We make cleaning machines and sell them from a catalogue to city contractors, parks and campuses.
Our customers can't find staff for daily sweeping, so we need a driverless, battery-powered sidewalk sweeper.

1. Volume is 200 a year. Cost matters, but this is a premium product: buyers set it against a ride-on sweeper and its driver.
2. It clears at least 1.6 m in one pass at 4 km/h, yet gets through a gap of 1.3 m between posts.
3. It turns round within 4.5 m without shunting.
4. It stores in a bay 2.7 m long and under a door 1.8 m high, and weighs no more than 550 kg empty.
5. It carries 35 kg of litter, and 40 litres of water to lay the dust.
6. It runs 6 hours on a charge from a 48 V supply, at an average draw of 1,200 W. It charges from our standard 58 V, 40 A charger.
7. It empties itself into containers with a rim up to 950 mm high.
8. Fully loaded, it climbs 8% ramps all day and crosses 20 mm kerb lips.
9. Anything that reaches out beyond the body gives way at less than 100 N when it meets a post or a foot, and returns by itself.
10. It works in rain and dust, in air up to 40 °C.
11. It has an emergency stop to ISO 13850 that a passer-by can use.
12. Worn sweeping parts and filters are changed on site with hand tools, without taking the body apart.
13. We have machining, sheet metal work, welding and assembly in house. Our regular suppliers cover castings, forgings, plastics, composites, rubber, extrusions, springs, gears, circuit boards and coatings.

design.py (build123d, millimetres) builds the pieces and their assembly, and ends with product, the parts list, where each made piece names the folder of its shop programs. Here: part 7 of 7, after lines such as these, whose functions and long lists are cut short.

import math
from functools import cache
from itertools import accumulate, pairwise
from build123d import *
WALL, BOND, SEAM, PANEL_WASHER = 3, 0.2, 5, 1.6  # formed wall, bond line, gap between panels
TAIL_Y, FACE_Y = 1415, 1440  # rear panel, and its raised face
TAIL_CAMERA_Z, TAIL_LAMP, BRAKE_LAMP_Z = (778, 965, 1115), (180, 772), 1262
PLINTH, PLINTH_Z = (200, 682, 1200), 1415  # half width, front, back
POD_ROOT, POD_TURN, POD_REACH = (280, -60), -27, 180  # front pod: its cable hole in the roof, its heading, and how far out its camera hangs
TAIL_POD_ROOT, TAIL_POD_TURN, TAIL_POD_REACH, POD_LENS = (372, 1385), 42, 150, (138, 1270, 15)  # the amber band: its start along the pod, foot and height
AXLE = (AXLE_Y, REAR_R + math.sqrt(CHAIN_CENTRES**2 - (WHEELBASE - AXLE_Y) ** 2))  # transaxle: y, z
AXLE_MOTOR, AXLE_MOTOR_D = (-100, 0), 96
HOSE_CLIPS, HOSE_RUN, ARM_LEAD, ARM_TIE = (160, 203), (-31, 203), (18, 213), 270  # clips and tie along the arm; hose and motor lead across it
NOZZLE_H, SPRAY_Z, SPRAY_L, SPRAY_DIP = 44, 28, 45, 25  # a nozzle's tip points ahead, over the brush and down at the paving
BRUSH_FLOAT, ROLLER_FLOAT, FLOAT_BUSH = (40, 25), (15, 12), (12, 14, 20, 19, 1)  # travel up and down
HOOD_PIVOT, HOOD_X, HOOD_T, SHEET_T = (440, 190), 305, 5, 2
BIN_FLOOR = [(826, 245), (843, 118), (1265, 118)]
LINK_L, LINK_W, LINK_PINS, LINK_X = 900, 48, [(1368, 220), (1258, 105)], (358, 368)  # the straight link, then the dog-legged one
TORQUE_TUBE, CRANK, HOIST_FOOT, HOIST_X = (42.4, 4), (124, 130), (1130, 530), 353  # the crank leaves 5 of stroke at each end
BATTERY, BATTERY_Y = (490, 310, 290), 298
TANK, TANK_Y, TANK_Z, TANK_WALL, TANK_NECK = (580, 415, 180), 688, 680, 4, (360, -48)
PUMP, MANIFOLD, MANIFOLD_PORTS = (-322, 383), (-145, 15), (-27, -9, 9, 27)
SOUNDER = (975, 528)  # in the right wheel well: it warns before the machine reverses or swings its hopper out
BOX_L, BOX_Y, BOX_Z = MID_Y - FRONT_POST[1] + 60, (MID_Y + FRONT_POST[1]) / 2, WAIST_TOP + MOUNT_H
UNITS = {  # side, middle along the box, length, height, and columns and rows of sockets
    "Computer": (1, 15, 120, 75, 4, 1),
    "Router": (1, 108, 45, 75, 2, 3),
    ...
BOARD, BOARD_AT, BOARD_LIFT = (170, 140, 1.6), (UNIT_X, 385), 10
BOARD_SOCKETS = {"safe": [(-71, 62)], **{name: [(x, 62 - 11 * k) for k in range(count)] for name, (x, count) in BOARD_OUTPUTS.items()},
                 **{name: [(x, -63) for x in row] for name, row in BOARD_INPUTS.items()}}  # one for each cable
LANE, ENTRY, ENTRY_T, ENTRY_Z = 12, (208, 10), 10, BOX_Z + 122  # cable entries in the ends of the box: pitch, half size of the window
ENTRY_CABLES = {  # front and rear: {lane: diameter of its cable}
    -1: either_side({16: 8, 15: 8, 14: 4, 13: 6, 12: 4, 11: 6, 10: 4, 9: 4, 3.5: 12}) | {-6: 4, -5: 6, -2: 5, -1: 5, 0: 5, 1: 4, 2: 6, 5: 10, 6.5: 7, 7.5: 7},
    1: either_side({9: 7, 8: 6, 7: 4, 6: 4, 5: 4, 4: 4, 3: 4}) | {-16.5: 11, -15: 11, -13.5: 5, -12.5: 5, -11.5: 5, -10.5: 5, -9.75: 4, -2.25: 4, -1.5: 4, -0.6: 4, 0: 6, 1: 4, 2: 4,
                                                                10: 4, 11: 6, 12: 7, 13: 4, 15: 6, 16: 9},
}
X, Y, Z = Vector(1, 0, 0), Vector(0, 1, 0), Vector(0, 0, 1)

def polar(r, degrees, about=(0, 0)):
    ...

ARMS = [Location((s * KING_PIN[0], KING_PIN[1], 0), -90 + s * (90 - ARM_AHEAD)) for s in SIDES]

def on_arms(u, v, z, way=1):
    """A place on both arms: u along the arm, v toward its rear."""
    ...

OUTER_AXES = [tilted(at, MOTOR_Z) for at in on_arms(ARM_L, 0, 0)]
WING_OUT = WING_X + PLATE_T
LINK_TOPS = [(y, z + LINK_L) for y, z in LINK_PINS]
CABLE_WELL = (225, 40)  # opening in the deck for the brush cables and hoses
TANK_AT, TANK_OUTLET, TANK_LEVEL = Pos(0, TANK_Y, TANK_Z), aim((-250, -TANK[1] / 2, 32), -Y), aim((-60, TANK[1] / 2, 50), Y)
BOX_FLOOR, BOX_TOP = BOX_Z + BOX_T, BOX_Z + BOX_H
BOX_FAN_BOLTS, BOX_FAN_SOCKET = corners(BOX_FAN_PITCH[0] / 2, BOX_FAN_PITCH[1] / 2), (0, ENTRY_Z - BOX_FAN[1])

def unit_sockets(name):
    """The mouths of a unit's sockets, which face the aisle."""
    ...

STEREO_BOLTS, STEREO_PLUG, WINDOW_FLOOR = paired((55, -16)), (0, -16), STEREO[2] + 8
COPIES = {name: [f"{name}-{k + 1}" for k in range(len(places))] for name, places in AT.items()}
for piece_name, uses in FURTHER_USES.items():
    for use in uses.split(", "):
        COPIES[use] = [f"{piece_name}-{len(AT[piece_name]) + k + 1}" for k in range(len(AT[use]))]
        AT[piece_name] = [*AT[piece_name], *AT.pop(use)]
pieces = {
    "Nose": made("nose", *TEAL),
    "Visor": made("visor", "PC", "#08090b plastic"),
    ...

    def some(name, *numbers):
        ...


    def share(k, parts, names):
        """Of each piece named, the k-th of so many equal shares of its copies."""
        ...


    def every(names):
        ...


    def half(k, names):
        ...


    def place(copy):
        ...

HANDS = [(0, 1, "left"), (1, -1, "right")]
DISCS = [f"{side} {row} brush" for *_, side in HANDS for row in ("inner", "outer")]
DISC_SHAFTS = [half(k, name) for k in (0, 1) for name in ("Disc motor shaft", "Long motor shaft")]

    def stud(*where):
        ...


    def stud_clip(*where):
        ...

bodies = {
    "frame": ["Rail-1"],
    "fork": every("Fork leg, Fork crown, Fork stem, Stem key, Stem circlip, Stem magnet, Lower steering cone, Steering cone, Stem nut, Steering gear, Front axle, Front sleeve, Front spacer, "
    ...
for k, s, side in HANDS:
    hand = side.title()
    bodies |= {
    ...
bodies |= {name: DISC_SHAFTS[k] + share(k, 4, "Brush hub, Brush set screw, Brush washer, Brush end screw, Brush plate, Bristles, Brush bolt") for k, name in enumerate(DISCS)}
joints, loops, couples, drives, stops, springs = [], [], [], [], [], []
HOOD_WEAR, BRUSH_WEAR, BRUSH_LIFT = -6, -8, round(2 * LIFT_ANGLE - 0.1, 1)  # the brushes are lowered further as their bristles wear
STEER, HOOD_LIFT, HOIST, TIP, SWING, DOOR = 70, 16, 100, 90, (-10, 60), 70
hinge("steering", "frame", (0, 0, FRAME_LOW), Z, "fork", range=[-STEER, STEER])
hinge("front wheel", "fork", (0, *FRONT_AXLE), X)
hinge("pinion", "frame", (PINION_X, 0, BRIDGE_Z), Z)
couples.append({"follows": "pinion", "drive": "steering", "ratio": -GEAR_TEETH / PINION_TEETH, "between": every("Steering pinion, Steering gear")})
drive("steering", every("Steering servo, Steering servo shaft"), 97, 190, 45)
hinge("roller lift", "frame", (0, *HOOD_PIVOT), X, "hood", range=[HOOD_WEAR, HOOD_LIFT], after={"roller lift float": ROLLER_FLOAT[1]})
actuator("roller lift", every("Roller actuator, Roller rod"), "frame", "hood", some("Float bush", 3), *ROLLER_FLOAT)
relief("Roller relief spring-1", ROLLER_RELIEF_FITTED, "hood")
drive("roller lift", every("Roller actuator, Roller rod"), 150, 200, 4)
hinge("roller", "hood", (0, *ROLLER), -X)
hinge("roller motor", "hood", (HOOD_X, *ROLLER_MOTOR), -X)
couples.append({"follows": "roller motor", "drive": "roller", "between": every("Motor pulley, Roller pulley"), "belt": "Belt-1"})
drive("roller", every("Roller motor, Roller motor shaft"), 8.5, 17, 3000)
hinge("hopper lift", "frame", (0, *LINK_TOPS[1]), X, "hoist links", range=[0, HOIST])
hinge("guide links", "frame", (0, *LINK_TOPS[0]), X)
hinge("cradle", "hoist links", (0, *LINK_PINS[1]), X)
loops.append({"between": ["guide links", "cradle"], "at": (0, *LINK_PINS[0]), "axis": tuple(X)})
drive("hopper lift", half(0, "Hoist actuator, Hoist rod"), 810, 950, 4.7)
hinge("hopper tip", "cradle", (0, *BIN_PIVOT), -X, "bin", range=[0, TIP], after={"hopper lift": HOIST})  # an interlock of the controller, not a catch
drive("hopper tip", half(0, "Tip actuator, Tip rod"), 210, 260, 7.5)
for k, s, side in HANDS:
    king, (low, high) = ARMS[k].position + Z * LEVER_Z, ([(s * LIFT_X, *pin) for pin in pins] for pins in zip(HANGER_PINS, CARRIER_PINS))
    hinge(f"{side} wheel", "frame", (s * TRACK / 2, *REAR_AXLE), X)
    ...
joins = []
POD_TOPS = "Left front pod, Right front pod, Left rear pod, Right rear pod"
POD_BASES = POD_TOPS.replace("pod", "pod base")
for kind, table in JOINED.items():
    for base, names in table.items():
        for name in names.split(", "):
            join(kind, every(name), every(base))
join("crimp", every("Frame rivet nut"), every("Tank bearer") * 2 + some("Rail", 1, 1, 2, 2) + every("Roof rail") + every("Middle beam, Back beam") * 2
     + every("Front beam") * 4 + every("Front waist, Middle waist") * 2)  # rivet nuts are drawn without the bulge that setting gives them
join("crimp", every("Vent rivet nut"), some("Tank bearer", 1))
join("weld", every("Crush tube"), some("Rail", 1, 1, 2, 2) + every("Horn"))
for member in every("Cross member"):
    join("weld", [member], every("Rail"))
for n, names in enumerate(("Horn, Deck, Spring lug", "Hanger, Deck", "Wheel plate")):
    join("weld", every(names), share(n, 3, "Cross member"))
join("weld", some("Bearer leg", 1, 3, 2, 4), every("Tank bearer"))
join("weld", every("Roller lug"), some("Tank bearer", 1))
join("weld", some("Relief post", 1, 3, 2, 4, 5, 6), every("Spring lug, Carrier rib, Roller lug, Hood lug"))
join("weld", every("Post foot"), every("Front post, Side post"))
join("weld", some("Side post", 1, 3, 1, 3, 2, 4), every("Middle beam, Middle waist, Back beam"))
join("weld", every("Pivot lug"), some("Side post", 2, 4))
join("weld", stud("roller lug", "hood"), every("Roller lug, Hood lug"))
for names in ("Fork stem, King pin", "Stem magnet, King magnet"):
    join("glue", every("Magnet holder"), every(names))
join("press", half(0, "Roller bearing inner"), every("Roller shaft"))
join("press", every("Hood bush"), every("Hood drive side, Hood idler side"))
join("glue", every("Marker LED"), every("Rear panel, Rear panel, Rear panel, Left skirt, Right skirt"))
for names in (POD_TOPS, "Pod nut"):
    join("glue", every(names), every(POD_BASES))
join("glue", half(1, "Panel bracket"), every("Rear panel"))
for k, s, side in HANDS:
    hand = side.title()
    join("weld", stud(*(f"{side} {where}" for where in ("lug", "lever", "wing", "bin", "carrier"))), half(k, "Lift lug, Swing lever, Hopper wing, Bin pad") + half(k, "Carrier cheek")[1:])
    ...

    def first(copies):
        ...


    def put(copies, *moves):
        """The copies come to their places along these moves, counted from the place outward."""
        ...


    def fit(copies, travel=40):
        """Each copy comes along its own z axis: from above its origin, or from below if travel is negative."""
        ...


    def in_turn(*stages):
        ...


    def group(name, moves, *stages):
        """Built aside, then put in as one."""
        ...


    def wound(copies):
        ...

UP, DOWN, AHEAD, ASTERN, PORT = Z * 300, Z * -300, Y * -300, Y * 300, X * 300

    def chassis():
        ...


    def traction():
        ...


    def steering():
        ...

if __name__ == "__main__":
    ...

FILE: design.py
    def disc_motor(n):
        return fit(share(n, 4, "Disc motor, Disc motor cap") + DISC_SHAFTS[n], 300)

    def disc_brush(n):
        return in_turn(fit(share(n, 4, "Brush hub"), -100), fit(share(n, 4, "Brush set screw, Brush washer")), fit(share(n, 4, "Brush end screw")),
                       fit(share(n, 4, "Brush plate, Bristles"), -100), fit(share(n, 4, "Brush bolt"), 120), fit(share(n, 4, "Nozzle")))

    def brush_unit(k, s, side):
        along, below = Plane(ARMS[k]).x_dir, Plane(OUTER_AXES[k]).z_dir * -300
        guard = group(f"{side} guard wheel", [below], first(half(k, "Guard hub")), put(half(k, "Guard bearing inner, Guard bearing outer"), below), fit(half(k, "Guard disc")),
                      fit(half(k, "Guard hub screw")), fit(half(k, "Guard tyre")), fit(half(k, "Guard rim spacer")), fit(half(k, "Guard rim screw")), fit(half(k, "Guard rim nut")))
        knuckle = group(f"{side} knuckle", [DOWN], first(half(k, "Knuckle")), put(share(2 * k + 1, 4, "King bearing inner, King bearing outer"), DOWN), put(half(k, "King sleeve"), DOWN),
                        put(share(2 * k, 4, "King bearing inner, King bearing outer"), DOWN))
        arm = group(f"{side} arm", [UP], first(half(k, "Arm")), put(half(k, "Arm plate"), DOWN), fit(half(k, "Spring post")), knuckle, fit(half(k, "Arm bolt, Hose clip")),
                    fit(half(k, "Clip screw")), wound(half(k, "Arm tie")),
                    disc_motor(2 * k + 1), put(half(k, "Guard carrier"), below), fit(half(k, "Outer motor screw"), 80), guard, put(half(k, "Guard circlip"), below), disc_brush(2 * k + 1))
        lever = group(f"{side} lever", [UP], first(half(k, "Swing lever")), fit(half(k, "Stop post, End post, Lever hub") + stud(f"{side} lever"), 60), fit(half(k, "Lever bush")), put(half(k, "Stop buffer"), DOWN))
        carrier = group(f"{side} brush unit", [AHEAD], first(half(k, "Carrier base")), put(half(k, "Carrier cheek, Swing post"), UP), put(half(k, "Carrier rib"), UP), fit(stud(f"{side} carrier") + some("Relief post", 2 * k + 2)),
                        fit(half(k, "King pin")), fit(half(k, "King nut")), fit(half(k, "Motor seat")), disc_motor(2 * k), fit(half(k, "Inner motor screw"), 80), arm, disc_brush(2 * k),
                        put(half(k, "King spacer"), UP), lever, fit(some("Magnet holder", k + 2)), fit(half(k, "King circlip, King magnet")), put(half(k, "Breakaway spring"), Z.cross(along) * -s * 100),
                        put(half(k, "Swing actuator, Swing rod"), UP), fit(half(k, "Swing circlip") + stud_clip(f"{side} lever")), put(half(k, "Sensor strap"), UP),
                        fit(half(k, "Strap screw, Arm sensor")), fit(half(k, "Arm sensor screw")))
        links = [group(f"lift link {n + 1}", [AHEAD], first(share(n, 4, "Lift link")), fit(share(n, 4, "Lift bush"))) for n in (2 * k, 2 * k + 1)]
        return in_turn(*links, fit(share(2 * k, 4, "Lift pin"), -120), carrier, fit(share(2 * k + 1, 4, "Lift pin"), -120), fit(half(k, "Lift circlip")),
                       put(half(k, "Lift actuator, Lift rod"), X * 26 * s, Y * 27, Z * 500), fit(some("Float bush", k + 1), 25), fit(stud_clip(f"{side} lug", f"{side} carrier")),
                       put(some("Relief spring", k + 1), X * -50 * s, Y * 150 - X * 100 * s, Z * -500))

    def flap_on(rubber, k):
        return in_turn(fit(rubber), fit(share(k, 3, "Cross strip")), fit(share(k, 3, "Cross flap screw")), fit(share(k, 3, "Flap nut"), 12))

    def bearing_side(k, s, side):
        return in_turn(group(f"{side} roller bearing", [PORT * s], first(half(k, "Roller housing")), fit(half(k, "Roller bearing inner, Roller bearing outer"), -40)), fit(half(k, "Housing screw"), 60),
                       fit(half(k, "Side flap")), fit(half(k, "Side strip")), fit(half(k, "Side flap screw")))

    def roller_unit():
        """The brush goes in last, the way that it is changed: from the right, behind the idler plate."""
        shaft = group("roller shaft", [X * 700], first(every("Roller shaft")), fit(every("Drive pin"), 60))
        return in_turn(
            group("roller unit", [Z * -450], first(every("Hood")), put(every("Hood drive side"), PORT), put(every("Hood idler side"), -PORT), put(every("Hood lug"), UP),
                  fit(stud("hood") + some("Relief post", 6) + every("Idler dowel")), fit(every("Hood bush"), -40), put(every("Roller motor, Roller motor shaft"), X * -60, UP),
                  fit(every("Roller motor screw"), 80), shaft, bearing_side(*HANDS[0]), put(every("Roller key"), ASTERN), fit(every("Motor pulley, Roller pulley")), fit(every("Pulley set screw")),
                  wound(every("Belt")), fit(every("Belt guard spacer"), 80), fit(every("Belt guard"), 80), fit(every("Belt guard screw"), 80), flap_on(half(0, "Cross flap"), 0)),
            put(every("Hood shim"), DOWN), fit(every("Hood pivot")), fit(every("Pivot jam nut"), 20), put(every("Roller actuator, Roller rod"), X * 45, Z * 400), fit(some("Float bush", 3), 25),
            fit(stud_clip("roller lug", "hood")), put(every("Roller relief spring"), X * -50, Z * 400), put(every("Roller core, Roller bristles"), X * -800), put(every("Roller collar"), -PORT),
            group("idler", [-PORT], first(every("Idler plate")), bearing_side(*HANDS[1])), fit(every("Idler screw")))

    def supplies():
        return in_turn(
            put(every("Battery, Pump, Manifold"), UP), fit(every("Battery bolt, Pump screw, Manifold screw")),
            put(some("Battery nut", 1, 4), Z * -25, X * 130, DOWN), put(some("Battery nut", 2, 3), Z * -25, X * -130, DOWN),
            group("main switch", [UP], first(every("Service plate")), fit(every("Isolator, Isolator key, Charge socket"), 60), fit(some("Panel nut", 10, 11), 60)), fit(every("Service screw")),
            group("tank", [UP], first(every("Tank")), fit(every("Tank cap, Tank outlet, Level sensor"))),
            put(every("Tank strap"), UP), fit(every("Tank screw")), fit(every("Sounder"), 12),
            group("filter lid", [UP], first(every("Filter lid")), fit(every("Lid end, Fan, Lid grommet")), put(every("Lid lug"), ASTERN), put(every("Clamp keeper"), DOWN), fit(every("Fan screw"), 200)),
            fit(every("Lid screw")))

    def filter_drawer():
        """Through the finished shell, the way that the filter is changed."""
        return in_turn(
            group("filter", [Y * 550], first(every("Filter clamp")), fit(every("Shaker pad")), fit(every("Shaker")), fit(every("Shaker screw")), put(every("Filter"), DOWN)),
            put(every("Filter screw"), Z * 15, ASTERN), group("filter door", [ASTERN], first(every("Filter door")), put(every("Door gasket"), AHEAD)), fit(every("Door screw")))

    def upper_frame():
        hoist = group("hoist links", [Z * -150, Y * -60, Z * -600], first(every("Hoist tube")), *(put(half(k, name), PORT * s) for name in ("Hoist crank", "Bent link") for k, s, _ in HANDS),
                      fit(every("Hoist bush") + some("Link bush", 2, 4)))
        guide = group("guide links", [ASTERN], first(every("Guide tube")), *(put(half(k, "Straight link"), PORT * s) for k, s, _ in HANDS), fit(every("Guide bush") + some("Link bush", 1, 3)))
        return in_turn(
            group("upper frame", [Z * 60, Y * 30, Z * 840], first(every("Middle beam")), put(every("Roof rail"), UP), put(every("Front beam, Back beam"), DOWN), put(every("Roof post, Roof bearer, Strut bearer"), UP),
                  put(every("Roof seat, Strut prop"), UP), put(every("Strut plate"), UP), fit(every("Strut grommet")),
                  put(every("Front post, Side post"), DOWN), put(every("Front waist, Middle waist, Hinge lug"), AHEAD), put(every("Post foot"), DOWN),
                  *(put(half(k, "Pivot lug"), PORT * s) for k, s, _ in HANDS), hoist, guide, put(every("Pivot shim"), Z * -60), fit(every("Pivot pin"), -60), fit(every("Pivot screw"))),
            *(put(half(k, "Deck bolt, Foot bolt"), Z * 100, PORT * s) for k, s, _ in HANDS), fit(every("Deck nut, Foot nut")), put(every("Hoist actuator, Hoist rod"), Y * -70 + Z * 40, Z * 700),
            fit(every("Clevis pin"), -70), fit(every("Clevis circlip"), 10), group("exhaust", [PORT], first(every("Exhaust duct")), put(every("Exhaust pipe"), DOWN)))

    def hopper():
        inner = group("bin", [AHEAD], first(every("Bin floor")), *(put(half(k, "Bin side"), PORT * s) for k, s, _ in HANDS), *(put(half(k, "Bin boss"), X * -40 * s) for k, s, _ in HANDS), fit(every("Bin pad")),
                      fit(every("Bin bush") + stud("left bin", "right bin")), put(every("Floor seal"), Y * 30), flap_on(half(1, "Cross flap"), 1))
        return in_turn(
            group("hopper", [Y * 700], first(every("Hopper shell")), *(put(half(k, "Hopper wing"), PORT * s) for k, s, _ in HANDS),
                  fit(every("Short boss, Long boss, Rear plate") + stud("left wing", "right wing")), flap_on(every("Top flap"), 2), inner, fit(every("Bin pin"), -40), fit(every("Bin circlip")),
                  *(put(half(k, "Tip actuator, Tip rod"), PORT * s) for k, s, _ in HANDS), fit(stud_clip("left wing", "left bin", "right wing", "right bin"))),
            fit(every("Link sleeve")), fit(every("Link bolt"), 60))

    def electronics():
        """The box slides in between the front posts, so its fan and vent follow it."""
        units = every(", ".join(UNITS))
        return in_turn(
            fit(every("Frame rivet nut")[8:], -20), fit(every("Box mount")),
            group("electronics box", [Z * 8, Y * -1200], first(every("Box tray")), fit(every("Box end")), fit(every("Clinch nut, Vent collar")),
                  fit(every("Front entry, Rear entry")), fit(every("Entry screw")), fit(every("Entry nut")), put(units + every("Board spacer"), UP),
                  fit(every("Unit screw, Spacer screw")), put(every("Control board"), UP), put(every("Board screw"), UP)),
            fit(every("Box screw"), 175), group("box lid", [Z * 25, Y * -1200], first(every("Box lid")), put(every("Lid gasket"), DOWN)),
            fit(every("Box lid screw")), fit(every("Box lid nut")), fit(every("Box fan"), 200), fit(every("Box fan screw"), 100),
            group("vent", [-PORT], first(every("Vent pipe")), put(every("Vent elbow"), UP), put(every("Vent lug"), AHEAD), fit(every("Vent screen"), -40)), fit(every("Vent screw")))

    def flank(k, s, side):
        hand = side.title()
        kerb = [group("kerb sensor", [-PORT], first(every("Kerb hood")), fit(every("Kerb sensor")), put(some("Panel nut", 9), place("Panel nut-9").z_dir * 22, PORT))] * k
        return in_turn(
            group(f"{side} side", [PORT * s], first(every(f"{hand} side panel")), put(every(f"{hand} skirt, {hand} quarter, {hand} band"), PORT * -s), fit(some("Marker LED", 4 + k), -40), *kerb),
            group(f"{side} skirt", [PORT * s], first(half(k, "Skirt panel")), fit(half(k, "Light ring")), fit(half(k, "Wheel cover"))), fit(half(k, "Skirt screw")))

    def door(k, s, side):
        hand = side.title()
        return in_turn(
            group(f"{side} door", [Y * -16, PORT * s], first(every(f"{hand} door")), put(every(f"{hand} lower hinge, {hand} upper hinge"), PORT * -s), fit(half(k, "Lock body, Lock cam"), 100),
                  fit(half(k, "Lock nut"), 100), fit(half(k, "Lock tongue"), -40), fit(half(k, "Tongue screw"))),
            fit(half(k, "Hinge pin")))

    def shell():
        return in_turn(
            *(put(share(*part, name), Z * rise, way) for name, rise in (("Panel bracket", 15), ("Panel screw", 43)) for part, way in (((0, 4), PORT), ((1, 4), -PORT), ((1, 2), ASTERN))),
            fit(every("Deck bracket, Eave bracket")), put(every("Visor bracket"), AHEAD), fit(every("Deck screw, Eave screw, Visor screw")), *(flank(*hand) for hand in HANDS),
            group("tail", [ASTERN], first(every("Rear panel")), fit(some("Camera", 2, 3, 4)), fit(some("Panel nut", 2, 3, 4)), fit(some("Marker LED", 1, 2, 3), -40),
                  put(every("Tail lamp, Brake lamp"), ASTERN)),
            fit(some("Panel washer", 1, 2)), fit(every("Pillar screw")),
            group("sensor window", [UP], first(every("Sensor window")), fit(every("Stereo camera"), 60), put(every("Window bracket"), ASTERN), fit(every("Stereo screw"), 120)), fit(every("Window screw")))

    def top():
        """A pod's lead is laid in before its halves are bonded; its plug hangs out of the camera's hole, so that the camera is plugged and screwed in from outside."""
        struts = [group(f"{side} strut", [DOWN], first(half(k, "Strut foot")), put(half(k, "Strut tube, Strut stay"), UP), put(half(k, "Strut head"), UP), fit(half(k, "Strut liner"))) for k, _, side in HANDS]
        crossbar = group("crossbar", [UP], first(every("Crossbar")), fit(every("Rivet nut"), -30), *struts, put(every("Wing camera"), DOWN), fit(every("Crossbar screw, Wing camera screw, Crossbar plug"), 60))
        pods = [group(f"pod {n + 1}", [way], first([every(POD_BASES)[n]]), fit(share(n, 4, "Pod nut"), 80), put([every(POD_TOPS)[n]], UP),
                      put([every("Left pod reflector, Right pod reflector, Pod lens")[n]], AHEAD if n < 2 else place(f"Pod lens-{n - 1}").x_dir * 80))
                for n, way in enumerate((UP, UP, UP + ASTERN + PORT, UP + ASTERN - PORT))]
        return in_turn(
            group("mast plate", [UP], first(every("Mast plate")), fit(every("Mast grommet, Cable grommet"))),
            group("roof", [UP], first(every("Roof")), fit(every("Radio antenna"), 60), *pods),
            fit(every("Antenna dome"), 60), fit(every("Stop switch, Stop head"), 60), put(some("Panel nut", 7, 8), place("Panel nut-7").z_dir * 200, Y * -600),
            crossbar, fit(every("Strut screw, Dome camera")),
            fit(some("Panel washer", 3, 4, 5, 6)), fit(every("Roof screw")), fit(every("Pedestal")), group("beacon", [UP], first(every("Beacon ring")), fit(every("Beacon LED"))),
            group("lidar", [UP], first(every("Mast cap")), fit(every("Lidar")), fit(every("Lidar screw"), 60)), fit(every("Mast screw"), 150))

    def front():
        return in_turn(
            *(door(*hand) for hand in HANDS),
            group("nose", [AHEAD], first(every("Nose")), put(every("Visor, Valance"), ASTERN), put(every("Lamp bar, Left reflector, Right reflector, Front plate"), AHEAD), fit(every("Headlamp"), -40),
                  fit(some("Camera", 1) + every("Sonar bezel")), fit(every("Sonar")), fit(some("Panel nut", 1, 5, 6))))

    order = in_turn(chassis(), traction(), steering(), *(brush_unit(*hand) for hand in HANDS), roller_unit(), supplies(), upper_frame(), hopper(), electronics(), shell(), filter_drawer(), top(), front())

    # ------------------------------------------------------------ cables and hoses
    # Rails. Up to the drivers, plus and minus are single cores of their own.
    #   48 V, 61 A at rated load: battery with BMS > isolator > fuse box, fuse 125 A > two contactors in series > switched bar of the fuse box; 35 mm2
    #   48 V switched: traction controller (fuse 80 A, 16 mm2), brush driver (63 A, 16 mm2), steering driver (30 A, 6 mm2)
    #   48 V: converter (fuse 30 A, 6 mm2);  58 V: charging socket > fuse box (60 A, 10 mm2)
    #   24 V, 40 A: converter > auxiliary fuse box (10 mm2) > control board (10 A), computer and network switch (5 A), safety relay (3 A), router (2 A); each 2 x 1.5 mm2
    #   24 V, 0.5 A: auxiliary fuse box > box fan (2 A, 2 x 0.5 mm2); it runs whenever the computer does, after a stop too
    #   24 V switched: fuse 30 A > second poles of both contactors > actuator driver (9 x 15 A, one pair of actuators at a time); 6 mm2
    #   12 V, 5 A: network switch > lidar, cameras and kerb sensor, each through its data cable;  5 V, 0.5 A: control board > angle and level sensors
    # Loads, each by one sheathed cable that holds all its leads; its driver limits the current
    #   two transaxle motors (35 A peak, 3 x 4 mm2) and their encoders: traction controller;  steering servo (25 A peak, 3 x 2.5 mm2) with its encoder: steering driver
    #   disc motors (8 A, 3 x 1 mm2), roller motor (22 A peak, 3 x 2.5 mm2) and fan (6 A) with their Hall sensors: brush driver
    #   lift, swing, roller and tip actuators (4 A), hoist actuators (11 A) with end switches and Hall sensors: actuator driver
    #   spring brakes, pump, shaker, headlamps, marker lamps, stop lamp, beacon and sounder: an output of the control board each;  angle sensors, sonars, level sensor: its inputs
    #   CAN runs from the control board through each driver in turn to the computer
    #   the hopper's fill sensor (24 V, 30 mA) takes its supply and a CAN spur from the actuator driver, by one cable
    #   stop button: both its contacts go to the safety relay, which drops both contactors and the board's supply to brakes, pump and shaker
    # The cable ties that grip each run to its body, and the plugs at its ends, are left undrawn
    cables = []
    CORE = {35: 12, 16: 9, 10: 7, 6: 6}  # mm2: diameter
    RED, BLACK_SHEATH, ORANGE, HOSE = "#c0281e rubber", "black rubber", "#e06a1c rubber", "#3f7fd0 plastic"

    free_sockets = {name: unit_sockets(name) for name in UNITS} | {name: list(spots) for name, spots in BOARD_SOCKETS.items()}

    def cable(d, *legs, finish=BLACK_SHEATH):
        """Each leg is a body and the corners of the run that is tied to it; between two legs the cable hangs free."""
        through = []
        for body, *points in legs:
            points = [Vector(p) for p in points]
            runs = [b - a for a, b in zip(points, points[1:])]
            room = [run.length * (0.95 if k in (0, len(runs) - 1) else 0.49) for k, run in enumerate(runs)]
            marks = [(points[0], runs[0])]
            for k, (p, a, b) in enumerate(zip(points[1:], runs, runs[1:])):
                back = min(4 * d * math.tan(math.radians(a.get_angle(b) / 2)) + 1, *room[k:k + 2])
                marks += [(p - a.normalized() * back, a), (p + b.normalized() * back, b)]
            through += [[body, [round(c, 1) for c in p], [round(c, 3) for c in way.normalized()]] for p, way in [*marks, (points[-1], runs[-1])]]
        cables.append({"d": d, "finish": finish, "through": through})

    def on(copy, *points):
        return [place(copy).from_local_coords(p) for p in points]

    def plug(unit):
        """From the next free socket of a unit, or of a circuit of the control board, up to the loom under the lid of the box."""
        socket = free_sockets[unit].pop(0)
        if unit in BOARD_SOCKETS:
            return on("Control board-1", (*socket, BOARD[2]), (*socket, ENTRY_Z - BOX_FLOOR - BOARD_LIFT))
        mouth = on(COPIES[unit][0], socket)[0]
        x = mouth.X - math.copysign(55 - socket[2] / 3, mouth.X)
        return [mouth, (x, mouth.Y, mouth.Z), (x, mouth.Y, ENTRY_Z)]

    def lead(unit, end, lane, z, points, *legs, **more):
        """From a socket out through the front (end = -1) or rear entry of the box, up or down to z, and on along points and legs."""
        d, x, y = ENTRY_CABLES[end][lane], lane * LANE, BOX_Y + end * BOX_L / 2
        inside, outside = (y + way * end * max(40, 5 * d) for way in (-1, 1))
        cable(d, ["frame", *plug(unit), (x, inside, ENTRY_Z), (x, outside, ENTRY_Z), *[(x, outside, z)] * (z != ENTRY_Z), *points], *legs, **more)

    def patch(d, source, targets, finish=BLACK_SHEATH):
        for target in targets.split(", "):
            cable(d, ["frame", *plug(source), *plug(target)[::-1]], finish=finish)

    def feed(area, source, targets):
        for finish in (RED, BLACK_SHEATH):
            patch(CORE[area], source, targets, finish)

    def in_series(d, units, finish=BLACK_SHEATH):
        for source, target in pairwise(units.split(", ")):
            patch(d, source, target, finish)

    def stem(copy, depth, straight=25):
        """Into the back of a unit that sits in a panel."""
        return on(copy, (0, 0, -depth - straight), (0, 0, -depth))

    def well(s, n, low=440):
        """Down through the deck, at the n-th place round the opening."""
        x, y = polar(24, 40 * n, CABLE_WELL)
        return [(s * x, y, 620), (s * x, y, low)]

    in_series(CORE[35], "Fuse box, Contactor, Second contactor, Fuse box", RED)
    feed(16, "Fuse box", "Traction controller")
    lead("Fuse box", -1, -3.5, 846, on("Battery-1", (-30, -120, BATTERY[2] + 50), (-30, -120, BATTERY[2] + 14)))
    lead("Fuse box", -1, 3.5, 846, [(42, 60, 846), (258, 410, 835), *on("Isolator-1", (6, 0, -94), (6, 0, -45))], finish=RED)
    cable(CORE[35], ["frame", *on("Battery-1", (30, -120, BATTERY[2] + 14), (30, -120, BATTERY[2] + 65)), (256, 424, 860), *on("Isolator-1", (-6, 0, -96), (-6, 0, -45))], finish=RED)
    for lane, x, finish in ((6.5, 4, RED), (7.5, -4, BLACK_SHEATH)):
        lead("Fuse box", -1, lane, 846, [(lane * LANE, 60, 846), (272, 355 + x, 820), *on("Charge socket-1", (x, 0, -80), (x, 0, -35))], finish=finish)
    feed(16, "Fuse box", "Brush driver")
    feed(6, "Fuse box", "Steering driver, Converter")
    feed(10, "Converter", "Auxiliary fuse box")
    in_series(CORE[6], "Auxiliary fuse box, Contactor, Second contactor, Actuator driver", RED)
    patch(CORE[6], "Auxiliary fuse box", "Actuator driver")
    patch(7, "Auxiliary fuse box", "Computer, Router, Network switch, supply, Safety relay")
    cable(5, ["frame", *plug("Auxiliary fuse box"), *on("Box fan-1", (*BOX_FAN_SOCKET, -60), (*BOX_FAN_SOCKET, 0))])
    patch(5, "Safety relay", "Contactor, Second contactor, enable")
    patch(7, "Safety relay", "safe")
    in_series(4, "can, Actuator driver, Traction controller, Brush driver, Steering driver, Computer")
    patch(5, "Computer", "Network switch, Router")
    lead("Steering driver", -1, 5, 775, on("Steering servo-1", (0, -70, 194), (0, -30, 194)), finish=ORANGE)
    lead("angle", -1, 1, 655, on("Steering encoder-1", (0, 0, 74), (0, 0, 16)))
    lead("Network switch", -1, 0, ENTRY_Z, stem("Camera-1", 24, 15))
    lead("Network switch", -1, -1, 1110, on("Stereo camera-1", (*STEREO_PLUG, -45), STEREO_PLUG))
    lead("Router", -1, -2, 1110, stem("Antenna dome-1", 24, 160))
    lead("Safety relay", -1, 2, 1110, stem("Stop switch-1", 45, 140))
    lead("pump", -1, -5, 700, [(-262, 100, 680), *on("Pump-1", (0, -20, 150), (0, -20, 61))])
    lead("Network switch", -1, -6, 720, [*well(-1, 7), *on("Kerb hood-1", (-65, 46, -22), (0, 46, -22), (0, 46, 8), (0, 18, 16), (0, 20, 40), (0, 37, 39))])
    for k, s, _ in HANDS:
        def to_axle(x, y):
            return [(x, y, 930), (x, y, 645)]

        motor, top = AXLE[0] + AXLE_MOTOR[0], AXLE[1] + AXLE_MOTOR_D / 2
        lead("Traction controller", 1, -15 - 1.5 * k, 930, [*to_axle(-303 - 13 * k, 780), (-240, motor + 13 * s, 660), (s * 150, motor, 660), (s * 150, motor, top)], finish=ORANGE)
        lead("Traction controller", 1, -12.5 - k, 930, [*to_axle(-329 - 7 * k, 785), (s * 274, motor + 20, 655), (s * 274, motor, AXLE[1] + 35)])
        lead("brake", 1, -10.5 - k, 930, [*to_axle(-343 - 7 * k, 785), (s * 236, motor + 28, 655), (s * 236, motor, AXLE[1] + 45)])
    lead("Brush driver", 1, 16, 930, [(305, 790, 930), (305, 770, 655), (20, 640, 650), (20, 620, 540)], ["hood", *on("Roller motor-1", (0, 0, 275), (0, 0, 245))])
    lead("Actuator driver", 1, 15, 918, [(317, 790, 918), (317, 760, 650), (225, 745, 645), (225, 690, 640)], ["roller lift case", *on("Roller actuator-1", (33, 18, 40), (33, 18, 20))])
    lead("Brush driver", 1, 12, 930, on("Fan-1", (0, 0, 200), (0, 0, 150)))
    lead("shaker", 1, 11, 945, [*on("Lid grommet-1", (0, 0, 220), (0, 0, -30)), *on("Shaker-1", (-80, 0, 22), (-55, 0, 22))])
    lead("level", 1, -2.25, 900, [(-60, 925, 890), *on("Level sensor-1", (0, 0, 28), (0, 0, 13))])
    lead("Actuator driver", 1, 13, 900, [*[(13 * LANE, y, z) for y, z in ((903, 900), (903, 640), (890, 600), (890, 500))], *stem("Fill sensor-1", 24)])  # behind tank and transaxle
    lead("sounder", 1, -9.75, 900, [(-335, SOUNDER[0], 880), (-335, SOUNDER[0], SOUNDER[1] + 22)])
    lead("Network switch", 1, 0, 1300, stem("Lidar-1", 0))
    lead("beacon", 1, -0.6, PLINTH_Z + 40, on("Beacon LED-1", (-30, 0, 5), (-61, 0, 5)))
    for lane, copy, unit, depth in ((1, "Camera-2", "Network switch", 24), (-1.5, "Camera-3", "Network switch", 24), (2, "Camera-4", "Network switch", 24), (10, "Marker LED-3", "stop", 18)):
        lead(unit, 1, lane, 900, [(lane * LANE, FACE_Y - 40, 900), *stem(copy, depth, 16)])
    cable(8, ["frame", *on("Tank outlet-1", (0, 0, 14), (0, 0, 50)), *on("Pump-1", (-14, 37, 190), (-14, 37, 76))], finish=HOSE)
    cable(8, ["frame", *on("Pump-1", (14, 37, 76), (14, 37, 115)), (-266, 360, 620), (-266, 120, 620), *on("Manifold-1", (0, 105, 100), (0, 105, 12), (0, 50, 12))], finish=HOSE)
    for k, s, side in HANDS:
        n, arm, carrier = k + 1, f"{side} arm", f"{side} carrier"

        def along(*points):
            return [on_arms(*p)[k].position for p in points]

        def down(unit, lane, spot, *legs, points=()):
            lead(unit, -1, s * lane, 740, [(s * (116 + 7 * lane), -70, 700), *well(s, spot), *points], *legs)

        def aside(spot, way):
            """Turned aside under the deck, a run hangs in a loop that has slack at the lowest brush and through the arm's swing and breakaway."""
            return [Vector(well(s, spot)[-1]) + way.normalized() * 35]

        def water(port, spot):
            return ["frame", *on("Manifold-1", (0, MANIFOLD_PORTS[port], 24), (0, MANIFOLD_PORTS[port], 135 + 10 * port)), *[(150, 80, 640 + 10 * port)] * (s > 0), *well(s, spot)]

        def to_nozzle(number):
            return on(f"Nozzle-{number}", (0, 0, NOZZLE_H + 50), (0, 0, NOZZLE_H))

        def beside(pin, *points):
            return [(s * x, pin[0] + y, pin[1] + z) for x, y, z in points]

        def pod(root, turn, *points):
            return [(s * x, y, z) for u, v, z in points for x, y in [polar(v, turn + 90, polar(u, turn, root))]]

        down("Brush driver", 16, 0, [carrier, *on(f"Disc motor-{2 * k + 1}", (-85, 0, 85), (-50, 0, 85))])
        down("Brush driver", 15, 6, [arm, *along((70, 0, 310), (104, 14, 306), (104, 18, 229), (170, *ARM_LEAD), (400, *ARM_LEAD)), *on(f"Disc motor-{2 * n}", (-85, 0, 85), (-50, 0, 85))],
             points=aside(6, X * -3 * s - Z))
        down("angle", 14, 5, [arm, *on(f"Arm sensor-{n}", (0, 0, 24), (0, 0, 16))], points=aside(5, X * -s))
        down("Actuator driver", 13, 3, [f"{side} swing case", *on(f"Swing actuator-{n}", (100, 18, -45 * s), (33, 18, -45 * s), (33, 18, -20 * s))], points=aside(3, -Y))
        down("head", 12, 8, points=stem(f"Headlamp-{n}", 26))
        cable(8, water(3 - 2 * k, 1) + aside(1, -Y), [carrier, *to_nozzle(2 * k + 1)], finish=HOSE)
        cable(8, water(2 - 2 * k, 4) + aside(4, X * -3 * s - Z * 2),
              [arm, *along((45, -34, 322), (72, -72, 300), (74, -72, 205), (135, *HOSE_RUN), (350, *HOSE_RUN), (440, -70, 245)), *to_nozzle(2 * n)], finish=HOSE)
        lead("Actuator driver", -1, s * 11, 830, [(s * 270, 110, 820), (s * 325, 240, 740)], [f"{side} lift case", *on(f"Lift actuator-{n}", (-10, 36, 0), (18, 36, 0))])
        lead("sonar", -1, s * 10, 640, stem(f"Sonar-{n}", 24))
        lead("Network switch", -1, s * 9, 1100, [(s * 200, 0, 1100), *pod(POD_ROOT, POD_TURN, (-30, 30, 1135), (-30, 30, 1215), (0, 0, 1225), (0, 0, 1266), (70, 0, 1258), (POD_REACH, 0, 1240)),
                                                 *stem(f"Dome camera-{n}", 18)[1:]])
        lead("Actuator driver", 1, s * 9, 945, [(s * HOIST_X, 960, 900), (s * HOIST_X, 1000, 880)], [f"{side} hoist case", *on(f"Hoist actuator-{n}", (210, 55, 0), (172, 55, 0))])
        lead("Actuator driver", 1, s * 8, 1070, beside(LINK_TOPS[0], (96, 34, -50), (140, 34, -8), (170, 52, -8)),  # along the torque tube, down the link, and in a loop over its lower pin
             ["guide links", *beside(LINK_TOPS[0], (270, 14, -21), (330, 14, -21), (LINK_X[0] + 4, 27, -40)), *beside(LINK_PINS[0], (LINK_X[0] + 4, 27, 120), (LINK_X[0] - 6, 27, 75))],
             ["cradle", *beside(LINK_PINS[0], *[(WING_OUT + 12, y, z) for y, z in ((-38, 60), (-38, 85), (30, 95), (30, 125))])],
             [f"{side} tip case", *on(f"Tip actuator-{n}", (5, 36, 0), (18, 36, 0))])
        lead("marker", 1, s * 7, 915, [(s * 400, 950, 880), *stem(f"Marker LED-{4 + k}", 18, 26)])
        lead("marker", 1, s * 6, 900, [(s * TAIL_LAMP[0], FACE_Y - 50, 900), *stem(f"Marker LED-{n}", 18)])
        lead("Router", 1, s * 3, 1300, stem(f"Radio antenna-{n}", WALL, 100))
        lead("Network switch", 1, s * 4, 1285, [(s * 60, 1200, 1285), *on(f"Strut foot-{n}", (0, 0, -110), (0, 0, 7), (51, 0, 126)), *stem(f"Wing camera-{n}", 0, 15)])
        lead("Network switch", 1, s * 5, 1270, [(s * 70, 1340, 1270), *pod(TAIL_POD_ROOT, TAIL_POD_TURN, (0, 0, 1270), (2, 0, 1350), (8, 0, 1366), (20, 0, 1362), (40, 0, 1350), (80, 0, 1328),
                                                                           (TAIL_POD_REACH, 0, 1285)), *stem(f"Dome camera-{n + 2}", 18)[1:]])

    # ------------------------------------------------------------ the product
    def both(joint, value):
        return {f"{side} {joint}": value for *_, side in HANDS}

    def sweeping(seconds):
        return {"roll": 300 * seconds, "roller": 720 * seconds, **dict.fromkeys(DISCS, 360 * seconds)}

    product = {
        "name": "Autonomous sidewalk sweeper", "yearly": 200, "pieces": pieces, "bodies": bodies, "joins": joins, "joints": joints, "loops": loops, "couples": couples,
        "drives": drives, "stops": stops, "springs": springs, "cables": cables, "order": order,
        "rolls": {"along": [0, -1, 0], "wheels": [["front wheel", "Front tyre-1"], ["left wheel", "Rear tyre-1"], ["right wheel", "Rear tyre-2"]]},
        "tools": [{"on": "Bin floor-1", "at": [0, 1100, BIN_FLOOR[1][1] + SHEET_T], "payload_kg": 35}],
        "carries": [{"on": ["Bin floor-1"], "newtons": 350}, {"on": ["Tank-1"], "newtons": 400}],
        "spec": {"grams": 425000, "volts": 48, "watts": 1200, "run_hours": 6,
                 "flows": [{"of": "water", "bar": 0, "in": tuple((TANK_AT * Pos(*TANK_NECK, TANK[2] + 15)).position), "out": tuple((TANK_AT * TANK_OUTLET).position), "bore": 6}]},
        "show": [{"light": True, "seconds": 0.3},
                 {"move": sweeping(1) | {"steering": 40} | both("arm swing", 35), "seconds": 1, "steady": True},
                 {"move": sweeping(2) | {"steering": -40} | both("arm swing", SWING[0]), "seconds": 1, "steady": True},
                 {"move": sweeping(3) | {"steering": 0} | both("arm swing", 0), "seconds": 1, "steady": True},
                 {"move": both("brush lift", BRUSH_LIFT) | both("lift float", BRUSH_FLOAT[1]) | both("arm swing", 50) | {"roller lift": HOOD_LIFT, "roller lift float": ROLLER_FLOAT[1]}, "seconds": 1},
                 {"move": {"hopper lift": HOIST}, "seconds": 1.5},
                 {"move": {"hopper tip": TIP}, "seconds": 0.8},
                 {"move": {"hopper tip": 0}, "seconds": 0.6},
                 {"move": {"hopper lift": 0}, "seconds": 1}],
    }
